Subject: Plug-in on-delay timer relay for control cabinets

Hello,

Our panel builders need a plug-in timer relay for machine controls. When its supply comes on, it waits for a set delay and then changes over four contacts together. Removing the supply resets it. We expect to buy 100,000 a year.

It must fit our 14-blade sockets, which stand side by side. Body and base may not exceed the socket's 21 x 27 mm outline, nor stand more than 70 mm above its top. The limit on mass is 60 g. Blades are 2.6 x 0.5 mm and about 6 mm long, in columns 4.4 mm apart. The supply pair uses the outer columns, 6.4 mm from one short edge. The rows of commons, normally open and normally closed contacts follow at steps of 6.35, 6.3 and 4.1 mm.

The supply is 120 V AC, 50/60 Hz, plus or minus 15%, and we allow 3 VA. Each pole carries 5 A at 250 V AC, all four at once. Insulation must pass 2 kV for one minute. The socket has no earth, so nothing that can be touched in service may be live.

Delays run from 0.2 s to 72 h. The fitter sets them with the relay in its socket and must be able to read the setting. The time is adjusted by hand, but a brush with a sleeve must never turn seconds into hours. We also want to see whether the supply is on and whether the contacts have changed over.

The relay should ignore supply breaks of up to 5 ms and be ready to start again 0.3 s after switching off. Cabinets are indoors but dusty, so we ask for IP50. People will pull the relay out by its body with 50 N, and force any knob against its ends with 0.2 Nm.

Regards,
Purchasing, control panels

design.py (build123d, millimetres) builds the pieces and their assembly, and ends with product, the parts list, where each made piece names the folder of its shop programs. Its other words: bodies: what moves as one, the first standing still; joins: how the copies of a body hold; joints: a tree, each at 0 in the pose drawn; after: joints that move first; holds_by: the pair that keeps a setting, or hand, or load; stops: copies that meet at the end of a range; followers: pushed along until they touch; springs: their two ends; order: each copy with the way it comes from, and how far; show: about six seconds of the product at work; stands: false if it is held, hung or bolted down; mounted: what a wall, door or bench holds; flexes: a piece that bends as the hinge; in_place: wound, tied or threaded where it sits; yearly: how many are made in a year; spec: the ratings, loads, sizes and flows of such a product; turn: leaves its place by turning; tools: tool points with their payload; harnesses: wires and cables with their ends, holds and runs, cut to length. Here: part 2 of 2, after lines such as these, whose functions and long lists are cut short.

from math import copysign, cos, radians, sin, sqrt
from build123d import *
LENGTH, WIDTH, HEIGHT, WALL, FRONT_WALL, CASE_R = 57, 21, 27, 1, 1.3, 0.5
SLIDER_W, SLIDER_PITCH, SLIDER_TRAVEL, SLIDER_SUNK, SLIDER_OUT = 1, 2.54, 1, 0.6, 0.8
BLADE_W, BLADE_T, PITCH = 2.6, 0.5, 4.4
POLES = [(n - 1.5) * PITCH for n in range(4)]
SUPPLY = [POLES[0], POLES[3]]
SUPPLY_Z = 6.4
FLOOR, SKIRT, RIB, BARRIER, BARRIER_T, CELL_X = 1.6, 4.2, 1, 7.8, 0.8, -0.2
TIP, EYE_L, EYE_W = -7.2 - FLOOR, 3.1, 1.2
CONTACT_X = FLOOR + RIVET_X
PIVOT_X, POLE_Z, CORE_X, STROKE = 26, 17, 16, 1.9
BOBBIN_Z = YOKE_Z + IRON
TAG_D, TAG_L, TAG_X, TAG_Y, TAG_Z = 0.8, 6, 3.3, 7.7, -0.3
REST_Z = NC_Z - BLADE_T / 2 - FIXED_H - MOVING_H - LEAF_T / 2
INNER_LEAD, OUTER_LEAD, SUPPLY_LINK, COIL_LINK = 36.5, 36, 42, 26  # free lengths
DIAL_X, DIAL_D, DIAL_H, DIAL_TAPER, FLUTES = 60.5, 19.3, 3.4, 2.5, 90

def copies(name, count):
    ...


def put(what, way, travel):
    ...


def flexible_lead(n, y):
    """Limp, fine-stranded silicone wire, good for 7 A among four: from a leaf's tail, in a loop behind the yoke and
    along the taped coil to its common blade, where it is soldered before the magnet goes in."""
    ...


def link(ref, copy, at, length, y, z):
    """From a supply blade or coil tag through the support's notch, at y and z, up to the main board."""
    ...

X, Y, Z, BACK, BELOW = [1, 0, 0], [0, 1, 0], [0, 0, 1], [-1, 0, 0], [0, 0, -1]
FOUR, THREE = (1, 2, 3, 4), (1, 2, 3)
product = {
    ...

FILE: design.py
    "harnesses": [
        *[flexible_lead(n, y) for n, y in zip(FOUR, POLES)],
        *[link(f"J{n + 1}", f"Solder blade-{n + 5}", [CONTACT_X + 0.6, y, SUPPLY_Z + BLADE_T], SUPPLY_LINK, 8.1, 5.6)
          for n, y in enumerate(SUPPLY)],
        *[link(f"J{n + 3}", f"Coil tag-{n + 1}", [CORE_X + TAG_X + TAG_L, y, BOBBIN_Z + TAG_Z], COIL_LINK, 7.2, 3.5)
          for n, y in enumerate((-TAG_Y, TAG_Y))],
    ],
    "order": [
        {"put": ["Base-1"]},
        *[step for n in range(1, 9) for step in (
            {"group": f"pin {n}", "steps": [{"put": [f"Contact blade-{n}"]},
                                            put([f"Fixed contact-{n}"], BELOW if n in FOUR else Z, 4)]},
            put([f"@pin {n}"], X, 20))],
        put(copies("Solder blade", 6), X, 20),
        {"group": "rocker", "steps": [
            {"put": copies("Leaf", 4)},
            put(copies("Moving contact", 4), Z, 6),
            put(["Carrier-1"], X, 12),  # moulded round the leaves
            put(["Armature-1"], BELOW, 5),
            put(["Residual shim-1"], BELOW, 4)]},
        {"group": "coil", "steps": [
            {"put": copies("Coil tag", 2)},
            put(["Bobbin-1"], BACK, 6),  # moulded round the tags
            {"put": ["Winding-1"], "in_place": "wound"},
            {"put": ["Coil tape-1"], "in_place": "wound"}]},
        {"group": "magnet", "steps": [
            {"put": ["Yoke-1"]},
            put(["@coil"], Z, 20),
            put(["Core-1"], Z, 20)]},
        put(["@magnet"], X, 12),
        put(["Screw-1"], BACK, 14),
        # The contacts go in between the fixed ones, then the armature is swung down between the yoke's ears
        {**put(["@rocker"], X, 28), "turn": {"at": [CONTACT_X, 0, REST_Z], "axis": Y, "angle": -6}},
        {"put": ["Return spring-1"], "in_place": "opened"},  # stretched and hooked on
        {"group": "supply", "steps": [{"put": ["Main board-1"]}, put(["Header-1"], BELOW, 5)]},
        {"group": "timer", "steps": [
            {"put": ["Front board-1"]},
            put(["Potentiometer-1", "Potentiometer rotor-1"], BACK, 5),
            put(["Range switch-1", *copies("Range slider", 3)], X, 5),
            *[put([name], X, 5) for name in copies("Range key", 3)],
            put(["@supply"], BACK, 8),
            put(["Support-1"], BACK, 25)]},
        put(["@timer"], X, 12),
        put(["Case-1"], X, 60),
        put(copies("Light pipe", 2), X, 4),
        put(["Dial-1"], X, 8),
        put(["Dial shaft-1"], X, 15),
    ],
    "show": [
        {"move": {"range 1": SLIDER_TRAVEL}, "seconds": 0.5},
        {"move": {"dial": -190}, "seconds": 1},
        {"move": {"dial": -150}, "seconds": 1.5},
        {"light": True, "seconds": 1.4},
        {"move": {"armature": STROKE}, "seconds": 0.2},
        {"light": True, "seconds": 1},
        {"light": False, "move": {"armature": 0}, "seconds": 0.4},
    ],
    "stands": False,
    "mounted": ["Base-1"],  # the socket grips its blades
    "spec": {
        "mates": [["Base-1", "relay 14 blade"]],
        "swap": {"pull": X, "grip": "Case-1", "live": False, "tools": False},
        "size": [DIAL_X - FLOOR - TIP, WIDTH, HEIGHT],
        "volts": 120, "hz": 60, "amps": 5, "watts": 1.7, "ip": 50, "grams": 50,  # ratings; the amps are the contacts'
        "loads": [{"joint": "dial", "newton_metres": 0.25}, {"on": "Case-1", "newtons": 60, "way": X}],  # fingers; unplugging
    },
}
